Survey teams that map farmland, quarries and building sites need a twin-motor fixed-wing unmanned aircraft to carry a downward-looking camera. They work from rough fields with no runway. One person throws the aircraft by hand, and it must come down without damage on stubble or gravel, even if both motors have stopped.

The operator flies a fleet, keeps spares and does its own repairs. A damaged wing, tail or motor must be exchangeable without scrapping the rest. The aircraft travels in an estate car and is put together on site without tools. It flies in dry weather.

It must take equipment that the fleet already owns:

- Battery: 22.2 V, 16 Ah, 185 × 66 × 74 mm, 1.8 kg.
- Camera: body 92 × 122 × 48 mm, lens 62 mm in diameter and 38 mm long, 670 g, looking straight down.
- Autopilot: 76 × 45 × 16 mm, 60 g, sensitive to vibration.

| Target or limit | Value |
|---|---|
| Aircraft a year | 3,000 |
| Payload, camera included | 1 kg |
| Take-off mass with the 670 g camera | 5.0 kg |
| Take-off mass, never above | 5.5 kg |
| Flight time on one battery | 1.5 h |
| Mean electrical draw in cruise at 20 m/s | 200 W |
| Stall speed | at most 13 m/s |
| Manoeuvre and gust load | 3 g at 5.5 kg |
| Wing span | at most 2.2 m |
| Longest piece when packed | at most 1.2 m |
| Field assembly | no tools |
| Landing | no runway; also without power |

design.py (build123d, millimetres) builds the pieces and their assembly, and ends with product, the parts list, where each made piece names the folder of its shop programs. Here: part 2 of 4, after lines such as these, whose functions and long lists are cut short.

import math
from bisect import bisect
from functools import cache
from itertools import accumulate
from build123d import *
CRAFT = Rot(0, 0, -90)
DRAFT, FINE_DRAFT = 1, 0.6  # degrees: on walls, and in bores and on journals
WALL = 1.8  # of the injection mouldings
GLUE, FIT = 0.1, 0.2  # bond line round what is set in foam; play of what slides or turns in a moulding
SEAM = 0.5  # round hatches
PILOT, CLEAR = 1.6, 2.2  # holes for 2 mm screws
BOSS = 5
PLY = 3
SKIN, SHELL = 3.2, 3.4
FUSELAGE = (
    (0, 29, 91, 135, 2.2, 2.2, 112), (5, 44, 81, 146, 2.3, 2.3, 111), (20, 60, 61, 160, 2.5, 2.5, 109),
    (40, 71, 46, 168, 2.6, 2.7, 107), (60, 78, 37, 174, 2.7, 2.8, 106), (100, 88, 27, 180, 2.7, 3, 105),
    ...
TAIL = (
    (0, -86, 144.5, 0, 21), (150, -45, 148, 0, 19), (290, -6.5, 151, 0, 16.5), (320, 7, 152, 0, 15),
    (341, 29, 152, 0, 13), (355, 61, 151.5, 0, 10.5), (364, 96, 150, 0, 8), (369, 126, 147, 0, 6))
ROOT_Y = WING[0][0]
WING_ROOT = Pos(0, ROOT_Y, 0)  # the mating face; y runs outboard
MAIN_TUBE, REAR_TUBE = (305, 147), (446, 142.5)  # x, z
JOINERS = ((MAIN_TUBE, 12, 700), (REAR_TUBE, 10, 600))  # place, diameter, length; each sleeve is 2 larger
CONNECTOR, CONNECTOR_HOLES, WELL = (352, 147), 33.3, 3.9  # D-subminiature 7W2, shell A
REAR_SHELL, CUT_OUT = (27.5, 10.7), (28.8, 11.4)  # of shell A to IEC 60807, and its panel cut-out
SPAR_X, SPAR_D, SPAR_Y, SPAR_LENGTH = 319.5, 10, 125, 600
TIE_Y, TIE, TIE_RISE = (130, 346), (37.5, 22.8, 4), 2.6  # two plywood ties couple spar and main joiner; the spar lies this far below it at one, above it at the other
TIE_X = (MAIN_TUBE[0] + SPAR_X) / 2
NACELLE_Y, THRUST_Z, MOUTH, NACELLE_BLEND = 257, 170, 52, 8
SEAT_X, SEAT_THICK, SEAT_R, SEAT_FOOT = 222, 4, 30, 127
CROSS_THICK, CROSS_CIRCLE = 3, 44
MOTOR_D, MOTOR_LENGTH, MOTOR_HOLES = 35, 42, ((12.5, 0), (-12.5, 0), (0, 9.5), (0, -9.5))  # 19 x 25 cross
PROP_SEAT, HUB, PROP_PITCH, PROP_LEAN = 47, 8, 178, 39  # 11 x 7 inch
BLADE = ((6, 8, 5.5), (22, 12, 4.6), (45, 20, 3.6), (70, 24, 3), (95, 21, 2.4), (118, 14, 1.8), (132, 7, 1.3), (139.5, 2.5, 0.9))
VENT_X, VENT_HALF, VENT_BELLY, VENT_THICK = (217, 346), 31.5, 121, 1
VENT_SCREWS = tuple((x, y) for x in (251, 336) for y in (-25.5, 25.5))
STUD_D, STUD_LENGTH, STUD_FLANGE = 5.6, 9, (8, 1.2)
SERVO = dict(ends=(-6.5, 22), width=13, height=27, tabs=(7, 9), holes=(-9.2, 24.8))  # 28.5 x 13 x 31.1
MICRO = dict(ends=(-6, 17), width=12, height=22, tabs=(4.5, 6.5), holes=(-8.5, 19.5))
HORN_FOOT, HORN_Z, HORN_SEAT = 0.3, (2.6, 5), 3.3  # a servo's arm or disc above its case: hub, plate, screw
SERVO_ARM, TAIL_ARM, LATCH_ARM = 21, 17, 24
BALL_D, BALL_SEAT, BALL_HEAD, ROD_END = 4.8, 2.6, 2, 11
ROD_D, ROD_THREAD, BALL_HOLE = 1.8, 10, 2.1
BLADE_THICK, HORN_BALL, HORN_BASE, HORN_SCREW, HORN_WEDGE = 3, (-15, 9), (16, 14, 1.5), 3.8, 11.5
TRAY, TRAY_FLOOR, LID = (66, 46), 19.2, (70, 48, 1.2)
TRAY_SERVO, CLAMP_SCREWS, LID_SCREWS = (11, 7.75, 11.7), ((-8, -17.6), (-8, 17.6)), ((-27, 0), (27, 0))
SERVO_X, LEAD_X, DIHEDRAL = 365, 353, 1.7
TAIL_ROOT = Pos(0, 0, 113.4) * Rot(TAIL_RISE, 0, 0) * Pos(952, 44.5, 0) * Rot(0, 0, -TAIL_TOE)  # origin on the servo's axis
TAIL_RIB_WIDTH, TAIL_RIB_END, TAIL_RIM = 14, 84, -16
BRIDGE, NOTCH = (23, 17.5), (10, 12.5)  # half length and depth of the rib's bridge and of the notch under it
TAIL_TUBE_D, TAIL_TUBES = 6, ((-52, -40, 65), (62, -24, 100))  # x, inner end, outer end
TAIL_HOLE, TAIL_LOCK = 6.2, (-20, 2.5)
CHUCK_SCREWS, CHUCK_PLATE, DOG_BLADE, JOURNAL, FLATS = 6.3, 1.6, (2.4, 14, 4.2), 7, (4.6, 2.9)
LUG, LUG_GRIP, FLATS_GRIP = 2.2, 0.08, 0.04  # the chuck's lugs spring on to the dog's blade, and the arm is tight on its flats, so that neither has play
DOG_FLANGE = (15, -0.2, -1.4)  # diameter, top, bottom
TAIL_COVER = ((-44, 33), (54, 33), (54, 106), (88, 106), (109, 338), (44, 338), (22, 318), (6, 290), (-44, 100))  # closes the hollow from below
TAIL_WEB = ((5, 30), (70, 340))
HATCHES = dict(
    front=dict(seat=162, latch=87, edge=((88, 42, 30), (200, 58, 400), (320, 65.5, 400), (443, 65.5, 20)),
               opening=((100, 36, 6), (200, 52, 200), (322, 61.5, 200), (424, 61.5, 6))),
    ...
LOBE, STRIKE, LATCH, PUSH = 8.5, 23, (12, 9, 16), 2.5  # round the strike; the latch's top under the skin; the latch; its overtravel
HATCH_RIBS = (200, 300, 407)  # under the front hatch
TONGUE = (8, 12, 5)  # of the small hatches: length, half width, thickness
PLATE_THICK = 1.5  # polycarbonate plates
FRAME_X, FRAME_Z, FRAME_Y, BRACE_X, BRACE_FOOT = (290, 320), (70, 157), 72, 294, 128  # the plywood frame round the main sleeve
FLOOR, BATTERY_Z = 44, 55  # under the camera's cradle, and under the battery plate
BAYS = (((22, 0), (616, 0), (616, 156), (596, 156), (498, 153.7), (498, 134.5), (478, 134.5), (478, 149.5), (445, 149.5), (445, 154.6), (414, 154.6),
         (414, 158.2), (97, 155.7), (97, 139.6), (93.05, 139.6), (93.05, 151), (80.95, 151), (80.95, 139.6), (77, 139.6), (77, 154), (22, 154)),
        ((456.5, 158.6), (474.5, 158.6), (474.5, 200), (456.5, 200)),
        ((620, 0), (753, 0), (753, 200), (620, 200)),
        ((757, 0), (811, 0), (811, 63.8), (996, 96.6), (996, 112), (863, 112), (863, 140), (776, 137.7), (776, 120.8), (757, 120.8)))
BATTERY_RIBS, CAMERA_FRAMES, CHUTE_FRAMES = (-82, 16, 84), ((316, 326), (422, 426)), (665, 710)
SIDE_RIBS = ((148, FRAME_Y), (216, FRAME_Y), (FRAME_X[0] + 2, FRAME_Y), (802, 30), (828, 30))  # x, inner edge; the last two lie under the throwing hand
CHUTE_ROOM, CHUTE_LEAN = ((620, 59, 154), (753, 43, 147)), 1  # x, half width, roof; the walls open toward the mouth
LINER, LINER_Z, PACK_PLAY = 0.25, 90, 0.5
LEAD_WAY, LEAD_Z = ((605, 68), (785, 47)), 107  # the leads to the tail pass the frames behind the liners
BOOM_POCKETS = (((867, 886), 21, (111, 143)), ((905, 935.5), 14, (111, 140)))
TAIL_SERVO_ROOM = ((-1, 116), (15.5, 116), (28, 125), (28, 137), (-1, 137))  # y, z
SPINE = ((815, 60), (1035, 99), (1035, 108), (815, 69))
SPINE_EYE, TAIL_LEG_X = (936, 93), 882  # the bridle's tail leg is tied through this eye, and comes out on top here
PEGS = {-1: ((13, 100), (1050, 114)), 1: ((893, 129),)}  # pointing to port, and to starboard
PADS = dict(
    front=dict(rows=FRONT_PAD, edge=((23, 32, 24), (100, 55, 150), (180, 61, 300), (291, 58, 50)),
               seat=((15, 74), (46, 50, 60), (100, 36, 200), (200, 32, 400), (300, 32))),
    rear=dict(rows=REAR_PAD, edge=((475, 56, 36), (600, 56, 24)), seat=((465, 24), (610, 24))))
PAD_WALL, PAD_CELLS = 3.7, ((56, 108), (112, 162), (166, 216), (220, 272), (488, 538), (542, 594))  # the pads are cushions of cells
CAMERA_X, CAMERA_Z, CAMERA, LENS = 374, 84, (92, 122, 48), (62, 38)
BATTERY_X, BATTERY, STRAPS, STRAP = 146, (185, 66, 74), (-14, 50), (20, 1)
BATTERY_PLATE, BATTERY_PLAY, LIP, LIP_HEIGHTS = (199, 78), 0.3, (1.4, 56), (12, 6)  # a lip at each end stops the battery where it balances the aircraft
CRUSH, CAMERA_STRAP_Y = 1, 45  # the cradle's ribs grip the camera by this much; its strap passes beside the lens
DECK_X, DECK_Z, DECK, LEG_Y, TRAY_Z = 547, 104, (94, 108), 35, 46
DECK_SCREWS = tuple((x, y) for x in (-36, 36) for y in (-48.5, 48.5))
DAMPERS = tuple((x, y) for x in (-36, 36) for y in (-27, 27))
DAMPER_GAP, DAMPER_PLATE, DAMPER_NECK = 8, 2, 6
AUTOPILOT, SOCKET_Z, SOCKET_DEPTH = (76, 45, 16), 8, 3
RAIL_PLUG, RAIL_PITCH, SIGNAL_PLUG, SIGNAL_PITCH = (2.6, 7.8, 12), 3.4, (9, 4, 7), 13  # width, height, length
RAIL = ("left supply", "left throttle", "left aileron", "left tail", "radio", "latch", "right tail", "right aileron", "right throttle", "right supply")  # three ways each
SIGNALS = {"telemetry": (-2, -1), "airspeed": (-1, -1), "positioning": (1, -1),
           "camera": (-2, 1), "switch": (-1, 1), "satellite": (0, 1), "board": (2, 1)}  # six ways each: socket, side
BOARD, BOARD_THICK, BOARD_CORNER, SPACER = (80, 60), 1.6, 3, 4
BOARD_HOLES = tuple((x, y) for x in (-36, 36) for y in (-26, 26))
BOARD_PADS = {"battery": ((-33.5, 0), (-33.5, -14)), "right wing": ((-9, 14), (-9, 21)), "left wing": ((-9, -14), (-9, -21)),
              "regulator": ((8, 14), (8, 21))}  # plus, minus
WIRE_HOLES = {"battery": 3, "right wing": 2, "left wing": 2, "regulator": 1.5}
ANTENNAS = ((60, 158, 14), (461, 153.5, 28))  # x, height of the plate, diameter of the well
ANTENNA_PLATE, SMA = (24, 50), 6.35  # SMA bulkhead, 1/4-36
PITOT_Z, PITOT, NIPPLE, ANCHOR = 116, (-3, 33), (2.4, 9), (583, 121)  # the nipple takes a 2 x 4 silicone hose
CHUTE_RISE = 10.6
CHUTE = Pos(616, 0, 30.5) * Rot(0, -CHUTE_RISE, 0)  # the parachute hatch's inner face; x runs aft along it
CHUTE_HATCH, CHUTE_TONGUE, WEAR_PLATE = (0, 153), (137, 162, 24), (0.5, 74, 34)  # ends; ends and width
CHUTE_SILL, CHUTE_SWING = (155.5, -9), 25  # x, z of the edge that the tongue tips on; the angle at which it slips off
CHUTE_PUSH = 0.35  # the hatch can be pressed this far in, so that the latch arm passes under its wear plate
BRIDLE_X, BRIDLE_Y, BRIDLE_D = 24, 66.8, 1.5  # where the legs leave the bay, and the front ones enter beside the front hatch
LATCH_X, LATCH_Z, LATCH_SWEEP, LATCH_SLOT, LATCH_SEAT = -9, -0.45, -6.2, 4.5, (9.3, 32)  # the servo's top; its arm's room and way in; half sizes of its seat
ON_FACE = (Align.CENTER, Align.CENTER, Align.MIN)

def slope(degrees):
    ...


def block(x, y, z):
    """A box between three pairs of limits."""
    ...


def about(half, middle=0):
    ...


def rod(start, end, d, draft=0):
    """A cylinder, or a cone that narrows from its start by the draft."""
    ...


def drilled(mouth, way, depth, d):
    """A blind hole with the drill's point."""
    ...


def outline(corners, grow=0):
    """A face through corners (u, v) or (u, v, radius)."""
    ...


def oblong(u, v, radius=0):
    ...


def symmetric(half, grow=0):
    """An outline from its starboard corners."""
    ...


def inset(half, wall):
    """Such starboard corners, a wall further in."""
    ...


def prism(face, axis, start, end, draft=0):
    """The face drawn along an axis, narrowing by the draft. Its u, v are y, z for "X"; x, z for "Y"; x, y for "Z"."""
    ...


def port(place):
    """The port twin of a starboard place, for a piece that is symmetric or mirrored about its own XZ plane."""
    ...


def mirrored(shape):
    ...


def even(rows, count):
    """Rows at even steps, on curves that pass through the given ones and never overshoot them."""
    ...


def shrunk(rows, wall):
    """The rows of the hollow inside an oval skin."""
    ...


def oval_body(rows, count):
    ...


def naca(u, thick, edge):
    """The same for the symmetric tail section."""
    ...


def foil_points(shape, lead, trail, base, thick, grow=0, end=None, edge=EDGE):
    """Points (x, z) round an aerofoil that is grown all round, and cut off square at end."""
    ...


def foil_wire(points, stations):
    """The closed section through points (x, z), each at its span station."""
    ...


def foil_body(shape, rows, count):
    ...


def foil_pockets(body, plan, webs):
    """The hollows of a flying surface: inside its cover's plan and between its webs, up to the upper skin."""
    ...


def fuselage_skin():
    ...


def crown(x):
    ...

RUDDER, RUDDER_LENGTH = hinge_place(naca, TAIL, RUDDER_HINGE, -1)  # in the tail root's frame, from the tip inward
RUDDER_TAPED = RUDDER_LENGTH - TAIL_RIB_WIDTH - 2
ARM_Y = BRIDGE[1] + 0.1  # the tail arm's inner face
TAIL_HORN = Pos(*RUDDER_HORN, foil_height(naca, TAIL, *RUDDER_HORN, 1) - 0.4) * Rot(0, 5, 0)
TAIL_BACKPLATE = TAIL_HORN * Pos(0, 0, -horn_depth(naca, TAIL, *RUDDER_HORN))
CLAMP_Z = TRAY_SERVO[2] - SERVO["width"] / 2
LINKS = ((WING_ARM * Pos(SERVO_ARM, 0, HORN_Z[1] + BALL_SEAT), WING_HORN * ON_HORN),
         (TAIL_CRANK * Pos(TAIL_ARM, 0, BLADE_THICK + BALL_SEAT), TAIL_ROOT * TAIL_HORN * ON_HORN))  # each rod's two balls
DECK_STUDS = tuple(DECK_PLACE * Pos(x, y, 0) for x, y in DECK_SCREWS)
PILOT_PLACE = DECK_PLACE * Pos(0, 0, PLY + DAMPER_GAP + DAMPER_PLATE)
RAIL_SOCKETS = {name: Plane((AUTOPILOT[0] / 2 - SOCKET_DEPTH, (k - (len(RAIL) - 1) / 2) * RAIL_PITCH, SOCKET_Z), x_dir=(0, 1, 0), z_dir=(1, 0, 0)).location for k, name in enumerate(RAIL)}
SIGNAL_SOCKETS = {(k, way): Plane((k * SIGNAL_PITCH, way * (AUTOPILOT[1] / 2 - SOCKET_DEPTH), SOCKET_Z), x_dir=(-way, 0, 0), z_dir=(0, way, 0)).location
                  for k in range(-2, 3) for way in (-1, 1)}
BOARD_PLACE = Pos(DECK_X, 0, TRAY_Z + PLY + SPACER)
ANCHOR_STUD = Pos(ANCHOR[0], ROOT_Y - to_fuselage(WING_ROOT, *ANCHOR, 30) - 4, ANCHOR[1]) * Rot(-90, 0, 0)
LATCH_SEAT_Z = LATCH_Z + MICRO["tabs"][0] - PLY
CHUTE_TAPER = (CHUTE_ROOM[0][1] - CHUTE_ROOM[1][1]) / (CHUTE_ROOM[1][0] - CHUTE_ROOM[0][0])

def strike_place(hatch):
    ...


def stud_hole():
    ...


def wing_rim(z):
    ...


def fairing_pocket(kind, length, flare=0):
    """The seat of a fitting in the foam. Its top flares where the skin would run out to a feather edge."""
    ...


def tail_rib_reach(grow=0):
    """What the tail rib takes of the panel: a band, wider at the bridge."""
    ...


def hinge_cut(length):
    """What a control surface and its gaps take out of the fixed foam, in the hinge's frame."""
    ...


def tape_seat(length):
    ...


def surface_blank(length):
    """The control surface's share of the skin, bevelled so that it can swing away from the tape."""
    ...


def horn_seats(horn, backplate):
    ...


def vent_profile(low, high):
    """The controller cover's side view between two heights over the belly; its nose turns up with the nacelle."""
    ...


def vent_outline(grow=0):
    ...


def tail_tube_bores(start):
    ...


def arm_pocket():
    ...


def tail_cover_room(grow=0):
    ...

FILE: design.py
@cache
def make_right_tail_panel():
    web = outline([*TAIL_WEB, *((x + SHELL, y) for x, y in reversed(TAIL_WEB))])
    with BuildPart() as panel:
        add(foil_body(naca, TAIL, 24))
        add([tail_rib_reach(), RUDDER * hinge_cut(RUDDER_LENGTH + 10), RUDDER * tape_seat(RUDDER_LENGTH)], mode=Mode.SUBTRACT)
        add([*tail_tube_bores(0), arm_pocket(), tail_cover_room(GLUE)], mode=Mode.SUBTRACT)
        add(foil_pockets(Pos(0, 0, -SHELL) * foil_body(naca, TAIL, 24), TAIL_COVER, web), mode=Mode.SUBTRACT)
    return panel.part


def make_left_tail_panel():
    return mirrored(make_right_tail_panel())


@cache
def make_right_tail_cover():
    with BuildPart() as cover:
        add(foil_body(naca, TAIL, 24))
        add(tail_cover_room(), mode=Mode.INTERSECT)
    return cover.part


def make_left_tail_cover():
    return mirrored(make_right_tail_cover())


@cache
def make_right_ruddervator():
    """A moulding of its own on fibre tape"""
    with BuildPart() as rudder:
        add(foil_body(naca, TAIL, 24))
        add(RUDDER * surface_blank(RUDDER_LENGTH + 10), mode=Mode.INTERSECT)
        add([block((0, 200), (-20, 1), (-30, 30)), RUDDER * tape_seat(RUDDER_TAPED), *horn_seats(TAIL_HORN, TAIL_BACKPLATE)], mode=Mode.SUBTRACT)
    return rudder.part


def make_left_ruddervator():
    return mirrored(make_right_ruddervator())


def make_spar_tie():
    """The joiner slides through one hole, the spar is glued in the other."""
    long, high, thick = TIE
    with BuildPart() as tie:
        with BuildSketch():
            RectangleRounded(long, high, 4)
            with Locations((MAIN_TUBE[0] - TIE_X, 0)):
                Circle((JOINERS[0][1] + FIT) / 2, mode=Mode.SUBTRACT)
            with Locations((SPAR_X - TIE_X, TIE_RISE)):
                Circle(SPAR_D / 2 + GLUE, mode=Mode.SUBTRACT)
        extrude(amount=thick)
    return tie.part


def make_motor_seat():
    with BuildPart() as seat:
        with BuildSketch():
            add(outline([(SEAT_FOOT - THRUST_Z, -SEAT_R, 2), (SEAT_R, -SEAT_R, SEAT_R), (SEAT_R, SEAT_R, SEAT_R), (SEAT_FOOT - THRUST_Z, SEAT_R, 2)]))
            Circle(6, mode=Mode.SUBTRACT)
            with PolarLocations(CROSS_CIRCLE / 2, 4, 45):
                Circle(2.15, mode=Mode.SUBTRACT)
            with PolarLocations(21.5, 4):  # cooling air, and the phase leads through the highest
                Circle(4.5, mode=Mode.SUBTRACT)
            with Locations(*((SEAT_FOOT - THRUST_Z + 12, y) for y in about(15))):
                Circle(7, mode=Mode.SUBTRACT)
        extrude(amount=SEAT_THICK)
    return seat.part


def make_controller_cover():
    with BuildPart() as cover:
        with BuildSketch(Plane.XZ):
            add(vent_profile(0, VENT_THICK))
        extrude(amount=VENT_HALF + 5, both=True)
        with BuildSketch():
            add(vent_outline())
            with Locations((286, 0)), GridLocations(31, 9, 3, 4):
                SlotOverall(23, 2.5, mode=Mode.SUBTRACT)
            with Locations(*VENT_SCREWS):
                Circle(CLEAR / 2, mode=Mode.SUBTRACT)
        extrude(amount=10, both=True, mode=Mode.INTERSECT)
    return cover.part


def make_stud():
    with BuildPart() as stud:
        with BuildSketch():
            Circle(STUD_FLANGE[0] / 2)
        extrude(amount=-STUD_FLANGE[1])
        add(rod((0, 0, -STUD_FLANGE[1]), (0, 0, -STUD_LENGTH), STUD_D, FINE_DRAFT))
        Hole(PILOT / 2)
    return stud.part


def lead_notches():
    return [prism(oblong(about(3, -TRAY[0] / 2), about(3.2, y)), "Z", 0, TRAY_FLOOR - 1, DRAFT) for y in about(SERVO_X - LEAD_X)]


def make_servo_base():
    """An upturned tray, the same for both wings: ribs take the servo's tabs, and there is a lead notch on each side."""
    wall, rim, tabs = LID[2], LID[2], [TRAY_SERVO[0] - z for z in SERVO["tabs"]]
    case = (SERVO["ends"][1] - SERVO["ends"][0]) / 2
    with BuildPart() as base:
        with BuildSketch(Plane.XY.offset(rim)):
            RectangleRounded(*TRAY, 4)
        extrude(amount=TRAY_FLOOR + wall - rim, taper=FINE_DRAFT)
        with BuildSketch(Plane.XY.offset(rim)):
            RectangleRounded(TRAY[0] - 2 * wall, TRAY[1] - 2 * wall, 4 - wall)
        extrude(amount=TRAY_FLOOR - rim, taper=FINE_DRAFT, mode=Mode.SUBTRACT)
        for holes, top in ((LID_SCREWS, rim), (CLAMP_SCREWS, CLAMP_Z)):
            add([rod((x, y, TRAY_FLOOR + 0.5), (x, y, top), BOSS, DRAFT) for x, y in holes])
            add([rod((x, y, top - 0.1), (x, y, top + 7.5), PILOT, FINE_DRAFT) for x, y in holes], mode=Mode.SUBTRACT)
            add([rod((x, y, TRAY_FLOOR + wall), (x, y, top + 8.7), 2.4, DRAFT) for x, y in holes], mode=Mode.SUBTRACT)  # cored from behind
        add([prism(oblong(about(0.65, x), about(1.8, y + math.copysign(3.2, y))), "Z", TRAY_FLOOR, CLAMP_Z + 1, FINE_DRAFT)
             for x, y in CLAMP_SCREWS])  # ribs tie the clamp's bosses to the wall
        with BuildSketch(Plane.XY.offset(TRAY_FLOOR)):
            with Locations(*((x, way * (case + 3.9)) for x in (tabs[0] + 0.8, tabs[1] - 0.8) for way in (-1, 1))):
                Rectangle(1.4, 7.6)
        extrude(amount=-4, taper=FINE_DRAFT)
        add(lead_notches(), mode=Mode.SUBTRACT)
    return base.part


def make_servo_clamp():
    with BuildPart() as clamp:
        with BuildSketch():
            RectangleRounded(10, 2 * CLAMP_SCREWS[1][1] + 6, 2.5)
            with Locations(*((0, y) for _, y in CLAMP_SCREWS)):
                Circle(CLEAR / 2, mode=Mode.SUBTRACT)
        extrude(amount=-WALL)
    return clamp.part


def make_servo_cover():
    with BuildPart() as cover:
        with BuildSketch():
            RectangleRounded(*LID[:2], 5)
            with Locations((TRAY_SERVO[0] + sum(HORN_Z) / 2, 0)):
                RectangleRounded(4.4, 42, 1, mode=Mode.SUBTRACT)
            with Locations(*LID_SCREWS):
                Circle(CLEAR / 2, mode=Mode.SUBTRACT)
        extrude(amount=LID[2])
    return cover.part


def make_horn():
    """x runs aft, z out of the skin; the blade leans forward to bring its ball over the hinge."""
    (long, wide, thick), (x, z) = HORN_BASE, HORN_BALL
    root = BLADE_THICK / 2 + z * slope(FINE_DRAFT)
    with BuildPart() as horn:
        with BuildSketch(Plane.XZ):
            add(outline([(-long / 2, 0), (long / 2 - 1, 0), (long / 2 - 1, thick + 1), (x - 0.5, z + 4.6, 3), (x - 4.6, z - 1.2, 2.5)]))
        extrude(amount=root, both=True)
        add(prism(outline([(-root, 0), (root, 0), (root - 20 * slope(FINE_DRAFT), 20), (20 * slope(FINE_DRAFT) - root, 20)]), "X", -30, 30), mode=Mode.INTERSECT)
        with BuildSketch():
            RectangleRounded(long, wide, 1.5)
            with GridLocations(0, 2 * HORN_SCREW, 1, 2):
                Circle(CLEAR / 2, mode=Mode.SUBTRACT)
        extrude(amount=thick)
        add(rod((x, -5, z), (x, 5, z), BALL_HOLE), mode=Mode.SUBTRACT)
    return horn.part


def make_backplate():
    """It lies on the far skin, at the surface's wedge angle; its posts reach through the foam to the horn's screws."""
    with BuildPart() as plate:
        with BuildSketch(Plane.XY.rotated((0, -HORN_WEDGE, 0))):
            RectangleRounded(HORN_BASE[0], HORN_BASE[1] - 2.4, 1.5)
        extrude(amount=1.3, dir=(0, 0, -1))
        add([rod((0, y, -0.6), (0, y, 8), 3.8, FINE_DRAFT) for y in about(HORN_SCREW)])
        add([rod((0, y, 0.2), (0, y, 9), PILOT) for y in about(HORN_SCREW)], mode=Mode.SUBTRACT)
    return plate.part


def make_chuck():
    """Screwed to the servo's disc; the dog's blade, which tapers as they do, is pushed in between its lugs."""
    thick, wide, deep = DOG_BLADE
    slot = thick - LUG_GRIP - 2 * (NOTCH[1] + DOG_FLANGE[2] - HORN_Z[1] - CHUCK_PLATE) * slope(FINE_DRAFT)
    with BuildPart() as chuck:
        with BuildSketch():
            SlotCenterToCenter(2 * CHUCK_SCREWS, 4.6)
            RectangleRounded(9, wide + 1, 1)
            with GridLocations(2 * CHUCK_SCREWS, 0, 2, 1):
                Circle(0.95, mode=Mode.SUBTRACT)
        extrude(amount=CHUCK_PLATE)
        with BuildSketch(Plane.XY.offset(CHUCK_PLATE)):
            with GridLocations(slot + LUG, 0, 2, 1):
                Rectangle(LUG, wide)
        extrude(amount=deep, taper=FINE_DRAFT)
        mouth = chuck.edges().group_by(Axis.Z)[-1].filter_by(Axis.Y).sort_by(Axis.X)[1:3]
        chamfer(mouth, 0.8)
    return chuck.part


def make_dog():
    """z = 0 at the bearing's inner face: blade and flange below, journal and two flats above."""
    (thick, wide, deep), (across, long) = DOG_BLADE, FLATS
    journal, (flange, top, bottom) = ARM_Y - NOTCH[1], DOG_FLANGE
    with BuildPart() as dog:
        with BuildSketch(Plane.XY.offset(top)):
            Circle(flange / 2)
        extrude(amount=bottom - top)
        add(prism(oblong(about(thick / 2), about(wide / 2)), "Z", bottom, bottom - deep, FINE_DRAFT))
        add(rod((0, 0, top), (0, 0, journal + long), JOURNAL, FINE_DRAFT))
        with Locations((0, 0, journal)), GridLocations(0, across + 3, 1, 2):
            Box(10, 3, long, align=(Align.CENTER, Align.CENTER, Align.MIN), mode=Mode.SUBTRACT)
        with Locations((0, 0, journal + long)):
            Hole(PILOT / 2, 7.5)
    return dog.part


def make_tail_arm():
    across, long = FLATS
    with BuildPart() as arm:
        with BuildSketch():
            Circle(5.2)
            with Locations((TAIL_ARM, 0)):
                Circle(2.8)
            make_hull()
        extrude(amount=BLADE_THICK)
        with BuildSketch(Plane.XY.offset(BLADE_THICK)):
            Circle(4)
        extrude(amount=1.5, taper=10)
        with BuildSketch():
            Circle(JOURNAL / 2)
            Rectangle(across - FLATS_GRIP, 10, mode=Mode.INTERSECT)
        extrude(amount=long + 0.05, mode=Mode.SUBTRACT)
        Hole(CLEAR / 2)
        with Locations((TAIL_ARM, 0)):
            Hole(BALL_HOLE / 2)
    return arm.part


def rod_length(balls):
    return round((balls[1].position - balls[0].position).length - 2 * ROD_END)


def link_rod(balls):
    """Wire with M2 rolled on both ends."""
    length = rod_length(balls)
    with BuildPart() as wire:
        Cylinder(ROD_D / 2, length, align=ON_FACE)
        with Locations((0, 0, 0), (0, 0, length - ROD_THREAD)):
            Cylinder(1, ROD_THREAD, align=ON_FACE)
    return wire.part


def make_aileron_rod():
    return link_rod(LINKS[0])


def make_tail_rod():
    return link_rod(LINKS[1])


# ======================================================================== Fuselage

def hatch_room(hatch, grow=0):
    """A top hatch's share of the skin, with the lobe round its strike."""
    return prism(symmetric(hatch["edge"], grow), "Z", hatch["seat"], 230) + rod((hatch["latch"], 0, hatch["seat"]), (hatch["latch"], 0, 230), 2 * (LOBE + grow))


def tongue(hatch, grow=0):
    (long, half, thick), end = TONGUE, hatch["edge"][-1][0]
    return block((end - 4, end + long + 3 * grow), about(half + grow), (hatch["seat"], hatch["seat"] + thick + grow / 5))


def hatch_recess(hatch):
    """The ledge falls toward the latch, so that the hatch can be pressed in to work it."""
    seat, heel = hatch["seat"], hatch["edge"][-1][0] - 9
    fall = PUSH / (heel - hatch["latch"])
    ledge = outline([(heel - 400, seat - 400 * fall), (heel, seat), (heel + 20, seat), (heel + 20, 220), (heel - 400, 220)])
    return Pos(0, 0, -2 * PUSH) * hatch_room(hatch, SEAM) & prism(ledge, "Y", -90, 90)


def pad_bed(pad, grow=0):
    """All that lies under a belly pad's seat."""
    (front, _), (back, _) = pad["seat"][0], pad["seat"][-1]
    return prism(outline([*pad["seat"], (back, -20), (front, -20)], grow), "Y", -110, 110)


def pad_room(pad, grow=0):
    return prism(symmetric(pad["edge"], grow), "Z", -30, 90) & pad_bed(pad)


def chute_hatch_room(seam=0):
    """In the fuselage it reaches back to the sill, and up to the ledge."""
    return CHUTE * prism(oblong((CHUTE_HATCH[0] - seam, CHUTE_SILL[0] if seam else CHUTE_HATCH[1]), about(74 + seam), 28), "Z", -45, CHUTE_PUSH if seam else 0)


def chute_bay(play=0):
    """Its side walls are flat."""
    sections = []
    for (x, half, roof), way in zip(CHUTE_ROOM, (1, -1)):
        side = [(half - play - way * play * CHUTE_TAPER - (z - LINER_Z) * slope(CHUTE_LEAN), z) for z in (10, roof - play)]
        sections.append(Plane.YZ.offset(x + way * play) * outline([*side, *((-y, z) for y, z in reversed(side))]).outer_wire())
    return Solid.make_loft(sections, ruled=True)


def latch_rooms():
    """For the latch servo, its seat and the sweep of its arm, which is put on through a slot from below."""
    (long, wide), front = LATCH_SEAT, LATCH_X - LATCH_SLOT
    return [CHUTE * block(about(long + GLUE, LATCH_X), about(wide + GLUE), (LATCH_SEAT_Z, LATCH_SEAT_Z + 2 * PLY)),
            CHUTE * block((LATCH_X - MICRO["width"] / 2 - 0.4, 0), about(LATCH_ARM + 4), (LATCH_Z - 0.3, LATCH_SEAT_Z + 1)),
            CHUTE * block((front, 0), about(LATCH_ARM + 4), (LATCH_SWEEP, 0)), CHUTE * block((front, 0), about(LATCH_SLOT), (-30, 0))]


def fuselage_inside():
    return oval_body(shrunk(FUSELAGE[2:4], 1.5 * SHELL) + shrunk(FUSELAGE[4:19], SHELL), 40)


def camera_frame(top):
    """The opening of the frames that the cradle stands in."""
    return outline([(-FRAME_Y, FLOOR, 22), (FRAME_Y, FLOOR, 22), (FRAME_Y, top), (-FRAME_Y, top)])


def fuselage_ribs():
    """What stands in the starboard half's hollow. All of it runs out to the skin, so that the core draws."""
    wide, high = (-10, 110), (0, 200)
    shoulder = [(ROOT_Y + wing_rim(z) - SHELL - 0.2, z) for z in (124, 190)]
    ribs = [prism(outline([*shoulder, (120, 190), (120, 124)]), "X", 230, 550), block((850, 870), (26, 110), (127, 200)),  # behind the fittings
            *(pad_bed(pad, SHELL + 0.3) for pad in PADS.values()),
            *(block(about(2.5, BATTERY_X + x), wide, (0, BATTERY_Z)) for x in BATTERY_RIBS),
            *(block(about(SHELL / 2, x), (y, 110), high) for x, y in SIDE_RIBS),
            *(block(x, wide, high) - prism(camera_frame(200), "X", 300, 440) for x in CAMERA_FRAMES),
            *(block(about(SHELL / 2, x), wide, high) for x in CHUTE_FRAMES),
            *(CHUTE * block(x, wide, (-40, top)) for x, top in (  # the parachute hatch's ledge, notch and latch
                ((0, CHUTE_TONGUE[1] + 5), SHELL), (about(7, BRIDLE_X), 6), ((LATCH_X - LATCH_SEAT[0] - 4, 3), LATCH_SEAT_Z + PLY))),
            block(about(7.5, ANCHOR[0]), (75, 110), (DECK_Z - 1, ANCHOR[1] + 8))]
    for x in {DECK_X + x for x, _ in DECK_SCREWS}:  # a bracket for each of the deck's studs
        ribs += [block(about(7.5, x), (41, 110), (DECK_Z - 13, DECK_Z)), block(about(SHELL / 2, x), (41, 110), (0, DECK_Z - 1))]
    return ribs


@cache
def fuselage_hollow():
    bays = Part() + [prism(outline(bay), "Y", -5, 105) for bay in BAYS]
    for hatch in (HATCHES["rear"], HATCHES["tail"]):  # the latches' beams are hollow
        foot = crown(hatch["latch"]) - STRIKE - LATCH[2]
        bays += block(about(LATCH[0] / 2 + 0.05, hatch["latch"]), (-5, 105), (foot, foot + 11))
    for rib in fuselage_ribs():
        bays -= rib
    return fuselage_inside() & bays


def fuselage_rooms():
    """What else opens to the centre plane, and so is formed by the mould's core."""
    front, (_, tip, wide) = HATCHES["front"], CHUTE_TONGUE
    eye, top = Vector(SPINE_EYE[0], 0, SPINE_EYE[1]), Vector(TAIL_LEG_X, 0, crown(TAIL_LEG_X))
    rooms = [chute_bay() & CHUTE * block((-20, 200), about(90), (-1, 150)),
             block((FRAME_X[0] - GLUE, FRAME_X[1] + 1), about(FRAME_Y), (FRAME_Z[0], FRAME_Z[1] + GLUE)),
             block(about(BRIDLE_D, MAIN_TUBE[0]), about(BRIDLE_Y + BRIDLE_D / 2), (FRAME_Z[1], 200)),  # the bridle's legs go down to the sleeve
             prism(symmetric(LEAD_WAY), "Z", *about(3, LEAD_Z)), block((932, 985), about(10), (108, 124)),  # cable ways
             *(block(along, about(across), high) for along, across, high in BOOM_POCKETS),
             rod((eye + top) / 2, top + (top - eye) / 5, 2 * BRIDLE_D),  # for the bridle's tail leg
             prism(outline(TAIL_SERVO_ROOM), "X", 939, 976), prism(outline(SPINE, GLUE), "Y", -PLY / 2, PLY / 2),
             rod((CAMERA_X, 0, FLOOR + 1), (CAMERA_X, 0, -20), LENS[0] + 4, -15),  # the camera looks down through this
             rod((-30, 0, PITOT_Z), (30, 0, PITOT_Z), 4 + GLUE),
             block((front["opening"][-1][0] - 6, front["edge"][-1][0] + 10), about(41), (front["seat"] - 3.4, front["seat"])),
             chute_hatch_room(2 * SEAM), *latch_rooms(), CHUTE * block(about(2 * BRIDLE_D, BRIDLE_X), about(90), (-1, BRIDLE_D + 0.5)),
             CHUTE * block((CHUTE_HATCH[1], tip + 1.5), about(wide / 2 + 0.3), (CHUTE_SILL[1], -0.5)),
             *(pad_room(pad, GLUE) for pad in PADS.values()),
             *(tongue(HATCHES[name], SEAM) for name in ("rear", "tail"))]
    for hatch in HATCHES.values():
        top = crown(hatch["latch"]) - STRIKE
        rooms += [hatch_recess(hatch), prism(symmetric(hatch["opening"]), "Z", hatch["seat"] - 12, hatch["seat"] + 1),
                  block(about(LATCH[0] / 2 + 0.05, hatch["latch"]), about(LATCH[1] / 2 + 0.05), (top - LATCH[2], hatch["seat"] + 1))]
    for x, z, well in ANTENNAS:
        rooms += [block(about(ANTENNA_PLATE[0] / 2 + GLUE, x), about(ANTENNA_PLATE[1] / 2 + GLUE), (z, z + PLATE_THICK + GLUE)),
                  rod((x, 0, z + 1), (x, 0, 230), well), rod((x, 0, z - 10), (x, 0, z + 1), 11)]
    rooms += [rod((x, -1, z), (x, 95, z), d + 2 + GLUE) for (x, z), d, _ in JOINERS]
    rooms.append(prism(oblong(about(13, CONNECTOR[0]), about(6, CONNECTOR[1]), 5), "Y", -1, 95))
    return rooms


def tail_holes():
    """For the ends of the tail's tubes: mouth, way in and depth. They are drilled after moulding."""
    return [((TAIL_ROOT * Pos(x, TAIL_RIM, 0)).position, -Plane(TAIL_ROOT).y_dir, TAIL_RIM - start + 0.5) for x, start, _ in TAIL_TUBES]


@cache
def fuselage_blank():
    """The starboard half of the skin, with what the mould's cavity forms in it."""
    with BuildPart() as blank:
        add(fuselage_skin())
        split(bisect_by=Plane.XZ, keep=Keep.BOTTOM)
        add([WING_ROOT * fairing_pocket("wing", 20, 1.5), TAIL_ROOT * fairing_pocket("tail", 20), *(ANCHOR_STUD * hole for hole in stud_hole())], mode=Mode.SUBTRACT)
    return blank.part


def deck_stud_holes():
    return [place * hole for place in DECK_STUDS if place.position.Y > 0 for hole in stud_hole()]


@cache
def fuselage_half():
    with BuildPart() as half:
        add(fuselage_blank())
        add(fuselage_hollow(), mode=Mode.SUBTRACT)
        add(fuselage_rooms(), mode=Mode.SUBTRACT)
        add([*deck_stud_holes(), *(drilled(*hole, TAIL_HOLE) for hole in tail_holes())], mode=Mode.SUBTRACT)
    return half.part


def pegs(way, grow=0):
    return [rod((x, -way, z), (x, way * (6 + grow), z), 9 + 2 * grow, 8) for x, z in PEGS[way]]


def make_right_fuselage_half():
    with BuildPart() as half:
        add(fuselage_half())
        add(pegs(-1))
        add(pegs(1, GLUE), mode=Mode.SUBTRACT)
    return half.part


def make_left_fuselage_half():
    with BuildPart() as half:
        add(mirrored(fuselage_half()))
        add(pegs(1))
        add(pegs(-1, GLUE), mode=Mode.SUBTRACT)
    return half.part


def top_hatch(name):
    hatch = HATCHES[name]
    ribs = [oblong(about(LOBE, hatch["latch"]), about(LOBE)), *(oblong((x, x + SHELL), about(90)) for x in HATCH_RIBS)]
    with BuildPart() as lid:
        add(fuselage_skin())
        add(hatch_room(hatch), mode=Mode.INTERSECT)
        add([fuselage_inside() & prism(face, "Z", hatch["seat"] - 1, 200) for face in (symmetric(inset(hatch["edge"], SHELL)) - ribs).faces()], mode=Mode.SUBTRACT)
        if name != "front":
            add(tongue(hatch))
        with Locations(strike_place(hatch) * Pos(0, 0, 2)):
            CounterBoreHole(2.05, 5.6, 4.2, 30)
    return lid.part


def make_front_hatch():
    return top_hatch("front")


def make_rear_hatch():
    return top_hatch("rear")


def make_tail_hatch():
    return top_hatch("tail")


def hatch_seats():
    """In the parachute hatch: the seats of its tongue and wear plate, and under that the sweep of the latch arm."""
    (heel, tip, narrow), (_, end, wide) = CHUTE_TONGUE, WEAR_PLATE
    return [prism(oblong((heel - GLUE, tip), about(narrow / 2 + GLUE), 2), "Z", CHUTE_SILL[1] + 0.1, 5),
            prism(oblong((-10, end + GLUE), about(wide / 2 + GLUE), 8), "Z", -PLY, 5), rod((LATCH_X, 0, LATCH_SWEEP), (LATCH_X, 0, 5), 2 * LATCH_ARM + 8)]


def make_parachute_hatch():
    """z = 0 on its inner face."""
    back, (heel, tip, narrow), (_, end, wide), reach = CHUTE.inverse(), CHUTE_TONGUE, WEAR_PLATE, LATCH_X + LATCH_ARM + 4
    lands = [oblong((0, end + SHELL), about(wide / 2 + SHELL)), oblong((0, reach + SHELL), about(LATCH_ARM + 6)), oblong((heel - SHELL, tip), about(narrow / 2 + SHELL))]
    pockets = [oblong((SHELL, CHUTE_HATCH[1] - SHELL), about(70), 24) - lands, oblong((reach + SHELL, end - 5), about(wide / 2 - 5), 4)]
    with BuildPart() as hatch:
        add(back * fuselage_skin())
        add(back * chute_hatch_room(), mode=Mode.INTERSECT)
        for hollows in (hatch_seats(), [back * fuselage_inside() & prism(pocket, "Z", -40, 1) for pocket in pockets]):
            add(hollows, mode=Mode.SUBTRACT)
        add(block((-1, reach - 1), about(LATCH_SLOT), (-30, 0)), mode=Mode.SUBTRACT)
    return hatch.part


def make_bay_liner():
    """It runs from bulkhead to bulkhead, and from just over the hatch to the bay's roof."""
    (front, _, high), (back, _, low) = CHUTE_ROOM
    long, foot = (back - front) * math.hypot(1, CHUTE_TAPER), [CHUTE.position.Z + 2.5 + (x - CHUTE.position.X) * slope(CHUTE_RISE) for x in (front, back)]
    with BuildPart() as liner:
        with BuildSketch():
            add(outline([(u, z - LINER_Z, 3) for u, z in ((0.5, foot[0]), (long - 0.5, foot[1]), (long - 0.5, low - 0.5), (0.5, high - 0.5))]))
        extrude(amount=LINER)
    return liner.part


def pad_cells(pad):
    """Two rows of them, open toward the fuselage."""
    inside, (front, *_, back) = oval_body(shrunk(pad["rows"], PAD_WALL), 16), pad["edge"]
    plan = symmetric(pad["edge"], -PAD_WALL)
    return [inside & prism((oblong(x, sorted((way * PAD_WALL / 2, way * 70)), 5) & plan).face(), "Z", -10, 80)
            for x in PAD_CELLS if front[0] < x[0] < back[0] for way in (-1, 1)]


def belly_pad(pad):
    with BuildPart() as cushion:
        add(oval_body(pad["rows"], 16))
        add(pad_room(pad), mode=Mode.INTERSECT)
        add(pad_cells(pad), mode=Mode.SUBTRACT)
    return cushion.part


def make_front_pad():
    return belly_pad(PADS["front"])


def make_rear_pad():
    return belly_pad(PADS["rear"])


def make_camera_cradle():
    """A tub on two skirts; z = 0 at their feet."""
    outside, back = CAMERA_FRAMES[1]
    seat, half = CAMERA_Z - FLOOR, back - CAMERA_X
    with BuildPart() as cradle:
        add(Pos(0, 0, -FLOOR) * prism(camera_frame(CAMERA_Z + 18), "X", -half, half))
        with BuildSketch(Plane.XY.offset(seat)):
            RectangleRounded(CAMERA[0] + 2, 2 * (FRAME_Y - 5), 6)
            with GridLocations(40, 2 * FRAME_Y, 2, 2):  # ribs grip the camera on all sides
                RectangleRounded(6, 2 * (FRAME_Y - CAMERA[1] / 2 + CRUSH), 2, mode=Mode.SUBTRACT)
            with Locations((-half, 0), (half, -24), (half, 0), (half, 24)):
                RectangleRounded(2 * (half - CAMERA[0] / 2 + CRUSH), 6, 2, mode=Mode.SUBTRACT)
        extrude(amount=40, mode=Mode.SUBTRACT)
        with BuildSketch(Plane.XY.offset(seat - 5)):
            Rectangle(2 * (outside - CAMERA_X), 2 * FRAME_Y + 2)
        extrude(amount=-seat, mode=Mode.SUBTRACT)
        with BuildSketch(Plane.XY.offset(seat)):
            Circle(LENS[0] / 2 + 2)
            with Locations((-38, CAMERA_STRAP_Y), (CAMERA[0] / 2 - 1, CAMERA_STRAP_Y)):
                Rectangle(4, STRAP[0] + 2)
        extrude(amount=-5, mode=Mode.SUBTRACT)
    return cradle.part

def make_strike_pin():
    """A button through the hatch's lobe; its barbed head enters the push latch."""
    neck = -STRIKE - 2.2
    with BuildPart() as strike:
        with BuildSketch(Plane.XZ):
            add(outline([(0, 0), (5.5, -0.7, 0.6), (5.5, -2.1), (2, -2.2), (2, -15), (1.3, -17), (1.3, neck), (1.9, neck - 0.4), (0.6, neck - 3.4), (0, neck - 3.5)]))
        revolve(axis=Axis.Z)
    return strike.part


def make_hatch_plate():
    """Its two ears hook under the bulkhead, either side of the antenna; x = 0 at the hatch's rear edge."""
    with BuildPart() as plate:
        with BuildSketch():
            add(symmetric([(-36, 40, 5), (9, 40, 3), (9, 20, 3), (-2, 20, 3)]))
        extrude(amount=PLATE_THICK)
    return plate.part


def make_antenna_plate():
    with BuildPart() as plate:
        with BuildSketch():
            RectangleRounded(*ANTENNA_PLATE, 3)
            Circle(6.5 / 2, mode=Mode.SUBTRACT)
        extrude(amount=PLATE_THICK)
    return plate.part


def make_battery_plate():
    """It lies on the foam's ribs; the straps pass under it between them."""
    long, wide = BATTERY_PLATE
    with BuildPart() as plate:
        with BuildSketch():
            add(symmetric([(-long / 2, wide / 2, 10), (long / 2, wide / 2, 3)]))
            add([oblong((front + 7, back - 7), about(26), 8) for front, back in zip(BATTERY_RIBS, BATTERY_RIBS[1:])], mode=Mode.SUBTRACT)
            with Locations(*((x, y) for x in STRAPS for y in about(BATTERY[1] / 2 + STRAP[1] / 2))):
                RectangleRounded(STRAP[0] + 2, 3, 1, mode=Mode.SUBTRACT)
        extrude(amount=WALL)
        with BuildSketch(Plane.XY.offset(WALL)):  # side rims
            with GridLocations(0, wide - 4, 1, 2):
                Rectangle(long - 24, 1.3)
        extrude(amount=3, taper=DRAFT)
        for way, high in zip((-1, 1), LIP_HEIGHTS):  # end lips on three gussets
            foot = BATTERY[0] / 2 + BATTERY_PLAY
            add(prism(oblong(sorted((way * foot, way * (foot + LIP[0]))), about(LIP[1] / 2)), "Z", WALL, WALL + high, FINE_DRAFT))
            gusset = outline([(way * (foot + 0.7), WALL), (way * (long / 2 - 0.5), WALL), (way * (foot + 0.7), WALL + high - 0.5)])
            add([prism(gusset, "Y", -2, 2).moved(Pos(0, y, 0)) & prism(oblong(about(long), about(0.65, y)), "Z", WALL, WALL + high, FINE_DRAFT) for y in (-22, 0, 22)])
    return plate.part


def make_side_plate():
    """Drawn in the side view, about the main sleeve."""
    (x, z), d, _ = JOINERS[0]
    with BuildPart() as plate:
        with BuildSketch():
            add(oblong([u - x for u in FRAME_X], [v - z for v in FRAME_Z], 3))
            Circle(d / 2 + 1 + GLUE / 2, mode=Mode.SUBTRACT)
            add(oblong((BRACE_X - x - GLUE, BRACE_X - x + PLY + GLUE), (BRACE_FOOT - z - GLUE, BRACE_FOOT - z + 10 + GLUE)), mode=Mode.SUBTRACT)
            add(oblong(about(7), (FRAME_Z[0] - z + 8, -44), 4), mode=Mode.SUBTRACT)
        extrude(amount=PLY)
    return plate.part


def make_cross_brace():
    inner, high = FRAME_Y - PLY, FRAME_Z[1] - BRACE_FOOT
    with BuildPart() as brace:
        with BuildSketch():
            add(oblong(about(inner), (0, high)))
            add(oblong(about(FRAME_Y - GLUE), (0, 10)))
            with Locations((0, high / 2)), GridLocations(26, 0, 5, 1):
                Circle(8, mode=Mode.SUBTRACT)
        extrude(amount=PLY)
    return brace.part


def make_tail_spine():
    x, z = SPINE[0]
    with BuildPart() as spine:
        with BuildSketch():
            add(outline([(u - x, v - z, 1) for u, v in SPINE]))
            with Locations((SPINE_EYE[0] - x, SPINE_EYE[1] - z)):
                Circle(7)
                Circle(BRIDLE_D, mode=Mode.SUBTRACT)
        extrude(amount=PLY)
    return spine.part


def make_deck():
    with BuildPart() as deck:
        with BuildSketch():
            RectangleRounded(*DECK, 8)
            with Locations(*DECK_SCREWS):
                Circle(1.2, mode=Mode.SUBTRACT)
            with Locations(*DAMPERS):
                Circle(DAMPER_NECK / 2, mode=Mode.SUBTRACT)
            with GridLocations(32, 2 * LEG_Y + PLY, 2, 2):  # the legs' tabs
                Rectangle(12 + 2 * GLUE, PLY + 2 * GLUE, mode=Mode.SUBTRACT)
            with GridLocations(80, 0, 2, 1):  # leads
                RectangleRounded(7, 28, 2, mode=Mode.SUBTRACT)
            RectangleRounded(56, 52, 8, mode=Mode.SUBTRACT)
        extrude(amount=PLY)
    return deck.part


def make_deck_leg():
    """y = 0 under the deck."""
    foot = TRAY_Z - DECK_Z
    with BuildPart() as leg:
        with BuildSketch():
            add(outline([(-42, 0), (-42, foot - 5, 3), (42, foot - 5, 3), (42, 0)]))
            with Locations((0, PLY / 2)), GridLocations(32, 0, 2, 1):
                Rectangle(12, PLY)
            with Locations((0, foot + PLY / 2)), GridLocations(44, 0, 2, 1):
                Rectangle(14 + 2 * GLUE, PLY + 2 * GLUE, mode=Mode.SUBTRACT)
            with Locations((0, foot / 2 + 2)), GridLocations(38, 0, 2, 1):
                RectangleRounded(30, 36, 6, mode=Mode.SUBTRACT)
        extrude(amount=PLY)
    return leg.part


def make_board_tray():
    with BuildPart() as tray:
        with BuildSketch():
            Rectangle(BOARD[0] + 8, 2 * LEG_Y)
            with GridLocations(44, 0, 2, 1):
                Rectangle(14, 2 * (LEG_Y + PLY))
            RectangleRounded(56, 40, 6, mode=Mode.SUBTRACT)
            with Locations(*BOARD_HOLES):
                Circle(1.4, mode=Mode.SUBTRACT)
        extrude(amount=PLY)
    return tray.part


def make_damper_plate():
    with BuildPart() as plate:
        with BuildSketch():
            RectangleRounded(AUTOPILOT[0], AUTOPILOT[1] + 2, 4)
            with Locations(*((x, 0) for x in about(DAMPERS[-1][0]))):
                SlotCenterToCenter(2 * DAMPERS[-1][1], 12, rotation=90)
            with Locations(*DAMPERS):
                Circle(DAMPER_NECK / 2, mode=Mode.SUBTRACT)
            with GridLocations(32, 0, 2, 1):
                Circle(13, mode=Mode.SUBTRACT)
        extrude(amount=DAMPER_PLATE)
    return plate.part


def make_distribution_board():
    with BuildPart() as board:
        with BuildSketch():
            RectangleRounded(*BOARD, BOARD_CORNER)
            with Locations(*BOARD_HOLES):
                Circle(2.7 / 2, mode=Mode.SUBTRACT)
            for name, d in WIRE_HOLES.items():
                with Locations(*BOARD_PADS[name]):
                    Circle(d / 2, mode=Mode.SUBTRACT)
        extrude(amount=BOARD_THICK)
    return board.part


def make_latch_seat():
    """About the latch servo's axis."""
    (front, back), half = MICRO["ends"], MICRO["width"] / 2
    with BuildPart() as seat:
        with BuildSketch():
            RectangleRounded(2 * LATCH_SEAT[1], 2 * LATCH_SEAT[0], 2)
            add(oblong((front - 0.2, back + 0.2), about(half + 0.2)), mode=Mode.SUBTRACT)
            with Locations(*((x, 0) for x in MICRO["holes"])):
                Circle(1.1, mode=Mode.SUBTRACT)
        extrude(amount=PLY)
    return seat.part


def make_hatch_tongue():
    heel, tip, wide = CHUTE_TONGUE
    with BuildPart() as plate:
        with BuildSketch():
            add(oblong((heel, tip), about(wide / 2), 2))
        extrude(amount=PLY)
    return plate.part


def make_wear_plate():
    """The latch arm bears under its front end."""
    front, end, wide = WEAR_PLATE
    with BuildPart() as plate:
        with BuildSketch():
            add(symmetric([(front, wide / 2, 2), (end, wide / 2, 8)]))
            with Locations((end - 12, 0)):  # for the hatch's tether
                Circle(3, mode=Mode.SUBTRACT)
        extrude(amount=PLY)
    return plate.part


# ======================================================================== Bought parts

def make_screw(d, length, head, high, socket=False):
    with BuildPart() as screw:
        with BuildSketch(Plane.XZ):
            add(outline([(0, -length), (d * 0.38, -length), (d / 2, d * 0.12 - length), (d / 2, 0), (head / 2, 0),
                         (head / 2, high, 0.2 if socket else high * 0.55), (0, high)]))
        revolve(axis=Axis.Z)
        with BuildSketch(Plane.XY.offset(high)):
            if socket:
                RegularPolygon(d * 0.43, 6)
            else:
                Rectangle(d * 1.1, d * 0.25)
                Rectangle(d * 0.25, d * 1.1)
        extrude(amount=-high * 0.55, mode=Mode.SUBTRACT)
    return screw.part


def make_countersunk_screw():
    with BuildPart() as screw:
        with BuildSketch(Plane.XZ):
            Polygon((0, -8), (1.5, -8), (1.5, -1.86), (3.36, 0), (0, 0), align=None)
        revolve(axis=Axis.Z)
    return screw.part


def make_nut(d, across, high):
    with BuildPart() as nut:
        with BuildSketch():
            RegularPolygon(across / 2, 6, major_radius=False)
            Circle(d / 2, mode=Mode.SUBTRACT)
        extrude(amount=high)
    return nut.part


def make_tube(d, bore, length):
    with BuildPart() as tube:
        with BuildSketch():
            Circle(d / 2)
            Circle(bore / 2, mode=Mode.SUBTRACT)
        extrude(amount=length)
    return tube.part


def make_carbon_tube(d, length):
    """Its wall is 1."""
    with BuildPart() as tube:
        add(make_tube(d, d - 1.94, length))
        chamfer(tube.edges().filter_by(GeomType.CIRCLE), 0.3)
    return tube.part


def make_unit(long, wide, high, radius=2):
    """A cased or sleeved electronic unit, standing on z = 0."""
    with BuildPart() as unit:
        with BuildSketch():
            RectangleRounded(long, wide, radius)
        extrude(amount=high)
        fillet(unit.edges().group_by(Axis.Z)[-1], min(radius - 0.5, high / 4))
    return unit.part


def make_turned(*profile):
    """A round bought part from its half section (radius, z)."""
    with BuildPart() as part:
        with BuildSketch(Plane.XZ):
            add(outline(profile))
        revolve(axis=Axis.Z)
    return part.part


def make_block(long, wide, high):
    with BuildPart() as piece:
        Box(long, wide, high, align=ON_FACE)
    return piece.part


def make_stator():
    with BuildPart() as stator:
        Cylinder(MOTOR_D / 2, 6.5, align=ON_FACE)
        Cylinder(6, 36, align=ON_FACE)
        with BuildSketch(Plane.XY.offset(12)):  # 28 x 20, twelve wound teeth
            Circle(14)
            with PolarLocations(12.5, 12):
                Rectangle(7, 1.4, mode=Mode.SUBTRACT)
        extrude(amount=20)
        Hole(2.53)
        with Locations(*MOTOR_HOLES):
            Cylinder(1.5, 6, align=ON_FACE, mode=Mode.SUBTRACT)
    return stator.part


def make_rotor():
    r, top = MOTOR_D / 2, MOTOR_LENGTH
    with BuildPart() as rotor:
        with BuildSketch(Plane.XZ):  # shaft with its clip, bell with its magnets, propeller adapter
            Polygon((0, -1.5), (3.5, -1.5), (3.5, -0.1), (2.5, -0.1), (2.5, 36.1), (6, 36.1), (6, 38), (14.4, 38), (14.4, 7.2), (r, 7.2), (r, top - 3),
                    (r - 3, top), (8, top), (8, PROP_SEAT), (3, PROP_SEAT), (3, PROP_SEAT + HUB + 7), (0, PROP_SEAT + HUB + 7), align=None)
        revolve(axis=Axis.Z)
        with Locations((0, 0, top)), PolarLocations(11.3, 6):
            Hole(2.6, 5)
    return rotor.part


def make_cross_mount():
    with BuildPart() as cross:
        with BuildSketch():
            Circle(MOTOR_D / 2 - 0.5)
            for turn in (0, 90):
                SlotCenterToCenter(CROSS_CIRCLE, 7, rotation=turn)
            Circle(4.5, mode=Mode.SUBTRACT)
            with PolarLocations(CROSS_CIRCLE / 2, 4):
                Circle(1.6, mode=Mode.SUBTRACT)
        extrude(amount=-CROSS_THICK)
        with Locations(*(Pos(x, y, -CROSS_THICK) * Rot(180, 0, 0) for x, y in MOTOR_HOLES)):
            CounterSinkHole(1.6, 3.36, counter_sink_angle=90)
    return cross.part


@cache
def make_right_propeller():
    """z points forward; it turns anticlockwise seen from behind."""
    sections = []
    for r, chord, thick in even(BLADE, 14):
        pitch = min(math.atan(PROP_PITCH / (2 * math.pi * r)), math.radians(25 + r))
        place = Plane((r, 0, HUB / 2), x_dir=(0, math.cos(pitch), -math.sin(pitch)), z_dir=(0, math.sin(pitch), math.cos(pitch)))
        sections.append(place.location * foil_wire(foil_points(naca, -0.42 * chord, 0.58 * chord, 0, thick, edge=0.4), 0))
    blade = Solid.make_loft(sections)
    with BuildPart() as propeller:
        Cylinder(9, HUB, align=ON_FACE)
        with PolarLocations(0, 2):
            add(blade)
        Hole(3.03)
    return propeller.part


def make_left_propeller():
    return mirrored(make_right_propeller())


def make_servo_case(size):
    """z = 0 on top of the case, about the output."""
    (front, back), half, (top, bottom) = size["ends"], size["width"] / 2, size["tabs"]
    with BuildPart() as case:
        with BuildSketch():
            add(oblong((front, back), about(half), 1))
        extrude(amount=-size["height"])
        with BuildSketch(Plane.XY.offset(-top)):
            add(oblong((size["holes"][0] - 2.3, size["holes"][1] + 2.3), about(half), 1))
            with Locations(*((x, 0) for x in size["holes"])):
                Circle(CLEAR / 2, mode=Mode.SUBTRACT)
        extrude(amount=top - bottom)
        Hole(2.53, 6)
    return case.part


def spline():
    """The 15 teeth of a servo's output."""
    return outline([tuple(Vector(2.5 - 0.3 * (k % 2), 0).rotate(Axis.Z, 12 * k))[:2] for k in range(30)])


def make_servo_output():
    with BuildPart() as output:
        with BuildSketch(Plane.XY.offset(HORN_FOOT)):
            Circle(2.5)
        extrude(amount=-5.9 - HORN_FOOT)
        extrude(Pos(0, 0, HORN_FOOT) * spline(), amount=HORN_Z[0] - HORN_FOOT)
        with Locations((0, 0, HORN_Z[0])):
            Hole(1, 6)
    return output.part


def make_servo_horn(arm=0, ball=True):
    """An arm along x, or the round disc."""
    with BuildPart() as horn:
        with BuildSketch(Plane.XY.offset(HORN_FOOT)):
            Circle(3.8)
        extrude(amount=HORN_Z[0] - HORN_FOOT)
        with BuildSketch(Plane.XY.offset(HORN_Z[1])):
            if arm:
                add(symmetric([(-4, 4, 3.5), (arm + 2.6, 2.6, 2.2)]))
                if ball:
                    with Locations((arm, 0)):
                        Circle(BALL_HOLE / 2, mode=Mode.SUBTRACT)
            else:
                Circle(8.5)
                with GridLocations(2 * CHUCK_SCREWS, 0, 2, 1):
                    Circle(0.65, mode=Mode.SUBTRACT)
        extrude(amount=HORN_Z[0] - HORN_Z[1] if arm else -3.6)
        extrude(spline(), amount=HORN_Z[0], mode=Mode.SUBTRACT)
        with Locations((0, 0, HORN_Z[1])):
            CounterBoreHole(CLEAR / 2, 2.2, HORN_Z[1] - HORN_SEAT, 2.5)
    return horn.part


def make_ball():
    with BuildPart() as ball:
        Sphere(BALL_D / 2)
        Box(6, 6, 2 * BALL_HEAD, mode=Mode.INTERSECT)
        with Locations((0, 0, -BALL_SEAT)):
            Cylinder(1.55, 1, align=ON_FACE)
        Hole(1.03)
    return ball.part


def make_ball_socket():
    with BuildPart() as socket:
        Cylinder(3.6, 2.6)
        add(block((0, 8), about(1.6), about(1.1)))
        add([rod((8, 0, 0), (6, 0, 0), 4.2, 25), rod((8, 0, 0), (ROD_END + 8, 0, 0), 4.2)])
        add(rod((ROD_END - 2, 0, 0), (ROD_END + 8, 0, 0), 2), mode=Mode.SUBTRACT)
        Sphere(BALL_D / 2 + 0.03, mode=Mode.SUBTRACT)
    return socket.part


def make_connector(pins):
    """D-subminiature 7W2; x is the way it mates, from the back of its flange."""
    contacts = (*((y, 0, 3.6) for y in about(8)), *((y, 1.4, 1) for y in (-2.8, 0, 2.8)), *((y, -1.4, 1) for y in about(1.4)))
    shell = outline([(-11.4, -3.9, 2), (11.4, -3.9, 2), (12.6, 3.9, 2), (-12.6, 3.9, 2)])
    with BuildPart() as connector:
        with BuildSketch(Plane.YZ):
            RectangleRounded(39.2, 12.5, 1.5)
            with GridLocations(CONNECTOR_HOLES, 0, 2, 1):
                Circle(1.5, mode=Mode.SUBTRACT)
        extrude(amount=0.8)
        add(prism(oblong(*(about(size / 2) for size in REAR_SHELL), 2), "X", 0, -9))
        if pins:
            add(prism(Face(shell.outer_wire().offset_2d(0.5), [shell.outer_wire().offset_2d(0.08)]), "X", 0.8, 6.8))
            add([rod((0, y, z), (6, y, z), d) for y, z, d in contacts])
        else:
            add(prism(shell, "X", 0.8, 6.8))
            add([rod((1, y, z), (7, y, z), d + 0.06) for y, z, d in contacts], mode=Mode.SUBTRACT)
    return connector.part


def make_push_latch():
    """z = 0 on top; two jaws close over the strike's head."""
    with BuildPart() as latch:
        Box(*LATCH, align=(Align.CENTER, Align.CENTER, Align.MAX))
        add([block(about(3.6), about(3.2), (-9, -2.1)), block(about(1.35), about(3.2), (-3, 0))], mode=Mode.SUBTRACT)
    return latch.part


def make_strap(across, low, high):
    with BuildPart() as strap:
        with BuildSketch(Plane.YZ):
            add(oblong(about(across / 2 + STRAP[1]), (low - STRAP[1], high + STRAP[1]), STRAP[1] + 1))
            add(oblong(about(across / 2), (low, high), 1), mode=Mode.SUBTRACT)
        extrude(amount=STRAP[0] / 2, both=True)
    return strap.part


def make_battery():
    with BuildPart() as battery:
        Box(*BATTERY, align=ON_FACE)
        fillet(battery.edges(), 3)
    return battery.part


def make_camera():
    """z = 0 on the body's front face; the lens looks down."""
    long, wide, deep = CAMERA
    with BuildPart() as camera:
        with BuildSketch():
            add(oblong((14 - long / 2, long / 2), about(wide / 2), 8))
            add(outline([(-long / 2, -12, 3), (0, -30), (0, 30), (-long / 2, 12, 3)]))  # viewfinder
        extrude(amount=deep)
        add([rod((18 - long / 2, y, 26), (8 - long / 2, y, 26), 17) for y in (-48, -30, 42)])  # dials
        add(prism(oblong((-20, 38), (-30, 48), 2), "Z", deep - 0.6, deep + 1), mode=Mode.SUBTRACT)  # screen
        Cylinder(LENS[0] / 2, LENS[1], align=(Align.CENTER, Align.CENTER, Align.MAX))
        add(rod((0, 0, -LENS[1]), (0, 0, 3 - LENS[1]), LENS[0] - 14), mode=Mode.SUBTRACT)
    return camera.part


def make_plug(wide, high, long):
    """One corner is cut off as its key."""
    with BuildPart() as plug:
        with BuildSketch():
            Rectangle(wide, high)
        extrude(amount=long)
        chamfer(plug.edges().filter_by(Axis.Z).sort_by(Axis((0, 0, 0), (1, 1, 0)))[-1], 0.8)
    return plug.part


def make_power_connector(size, plug):
    """z = 0 where the halves meet; the plug's nose enters along z. Minus is at the bevelled end."""
    wide, high, long = size
    with BuildPart() as half:
        add(Pos(0, 0, -long if plug else 0) * make_plug(wide, high, long))
        add(make_plug(wide - 2.04 + 0.04 * plug, high - 2.04 + 0.04 * plug, long / 2), mode=Mode.ADD if plug else Mode.SUBTRACT)
    return half.part


def make_autopilot():
    with BuildPart() as pilot:
        add(make_unit(*AUTOPILOT, 4))
        for sockets, (wide, high, long) in ((RAIL_SOCKETS, RAIL_PLUG), (SIGNAL_SOCKETS, SIGNAL_PLUG)):  # each grips its plug
            add([socket * make_plug(wide - 0.04, high - 0.04, long) for socket in sockets.values()], mode=Mode.SUBTRACT)
    return pilot.part


def make_pitot():
    (d, long), whole = NIPPLE, PITOT[1] - PITOT[0]
    return make_turned((0.75, 0), (2, 0, 0.6), (2, whole - long), (d / 2, whole - long), (d / 2, whole - 1), (d / 2 - 0.25, whole), (0.75, whole))


def make_parachute():
    """The folded canopy in its bag, with the riser and the slack of the bridle. It lies on the hatch."""
    with BuildPart() as pack:
        add(chute_bay(PACK_PLAY))
        add(CHUTE * block((-20, 200), about(90), (0.05, 150)), mode=Mode.INTERSECT)
        fillet(pack.edges(), 10)
    return pack.part


# ======================================================================== The aircraft

SIDES = ("Right", "Left")
AFT, OUT, UP = Vector(1, 0, 0), Vector(0, 1, 0), Vector(0, 0, 1)
LEVEL = Location()
HEAVY, POWER, PHASE, CORE = 4.5, 3, 3.5, 1.3  # outer sizes of 12, 16, 14 and 22 AWG
SERVO_CORES = ("brown", "red", "orange")


def sided(place, side=0):
    """A starboard place, or its port twin, in the shop's frame."""
    return CRAFT * (port(place) if side else place)


def both(piece, *places):
    """Copies at these places to starboard, then at their twins to port."""
    return [sided(place, side) * piece for side in (0, 1) for place in places]


def spot(point, side=0, place=LEVEL):
    return [round(v, 3) for v in sided(place * Pos(Vector(point)), side).position]


def toward(way, side=0, place=LEVEL):
    return [round(v, 5) for v in sided(Pos((place * Pos(Vector(way))).position - place.position), side).position]


def turn_axis(way, side=0, place=LEVEL):
    """An axis about which a positive turn is the mirror image on both sides."""
    return [(-v if side else v) for v in toward(way, side, place)]


def copies(name, side, each=1, only=None):
    return [f"{name}-{side * each + k + 1}" for k in (range(each) if only is None else only)]


def rod_ends(balls):
    """The places of a rod's two sockets, and of the rod."""
    first, second = (ball.position for ball in balls)
    way = (second - first).normalized()
    sockets = [Plane(ball.position, x_dir=w, z_dir=w.cross(Plane(ball).z_dir).cross(w)).location for ball, w in zip(balls, (way, -way))]
    return sockets, Plane((first + second) / 2 - way * rod_length(balls) / 2, z_dir=way).location


def female(d, pitch, start, end):
    return {"male": False, "d": d, "pitch": pitch, "from": list(start), "to": list(end)}


def male(d, pitch, start, end):
    return {**female(d, pitch, start, end), "male": True}


def made(material, finish, *names, **more):
    return {name: {"folder": name.lower().replace(" ", "_"), "material": material, "finish": finish, **more} for name in names}


def handed(*names):
    return [f"{hand} {name}" for name in names for hand in SIDES]


def rolled_ends(balls):
    long = rod_length(balls)
    return [male(2, 0.4, (0, 0, 0), (0, 0, ROD_THREAD)), male(2, 0.4, (0, 0, long), (0, 0, long - ROD_THREAD))]


def bought(name, what, material, finish, grams, **more):
    return {name: {"bought": what, "material": material, "finish": finish, "grams": grams, **more}}


def carbon(name, d, length):
    grams = math.pi * (d - 1) * length * 1.55e-3
    return bought(name, f"carbon fibre tube {d} x {d - 2} x {length}", "carbon fibre", "black plastic", round(grams, 1))


def put(names, way=None, travel=60, side=0, place=LEVEL):
    step = {"put": [names] if isinstance(names, str) else names}
    return step if way is None else {**step, "from": toward(way, side, place), "travel": travel}


def lead(d, colour, points, side=0):
    """A cable through points in the aircraft's stations."""
    points = [Vector(p) for p in points]
    ways = [((p - points[max(k - 1, 0)]).normalized() if k else Vector()) + ((points[k + 1] - p).normalized() if k + 1 < len(points) else Vector())
            for k, p in enumerate(points)]
    return {"d": d, "finish": f"{colour} rubber", "through": [["frame", spot(p, side), toward(w.normalized(), side)] for p, w in zip(points, ways)]}


def ribbon(colours, points, across, side=0):
    """Thin cores side by side."""
    return [lead(CORE, colour, [Vector(p) + across * (CORE * (k - (len(colours) - 1) / 2)) for p in points], side) for k, colour in enumerate(colours)]


def plugged(name):
    """The last two points of a lead that ends in one of the autopilot's plugs."""
    socket, long = (RAIL_SOCKETS[name], RAIL_PLUG[2]) if name in RAIL else (SIGNAL_SOCKETS[SIGNALS[name]], SIGNAL_PLUG[2])
    return [on(PILOT_PLACE * socket, 0, 0, z) for z in (long + 4, long)]


def on(place, *point):
    return tuple((place * Pos(*point)).position)


def pad(name, pole):
    """The last two points of a wire that is soldered into the board."""
    return [on(BOARD_PLACE, *BOARD_PADS[name][pole], z) for z in (BOARD_THICK + 2, BOARD_THICK)]
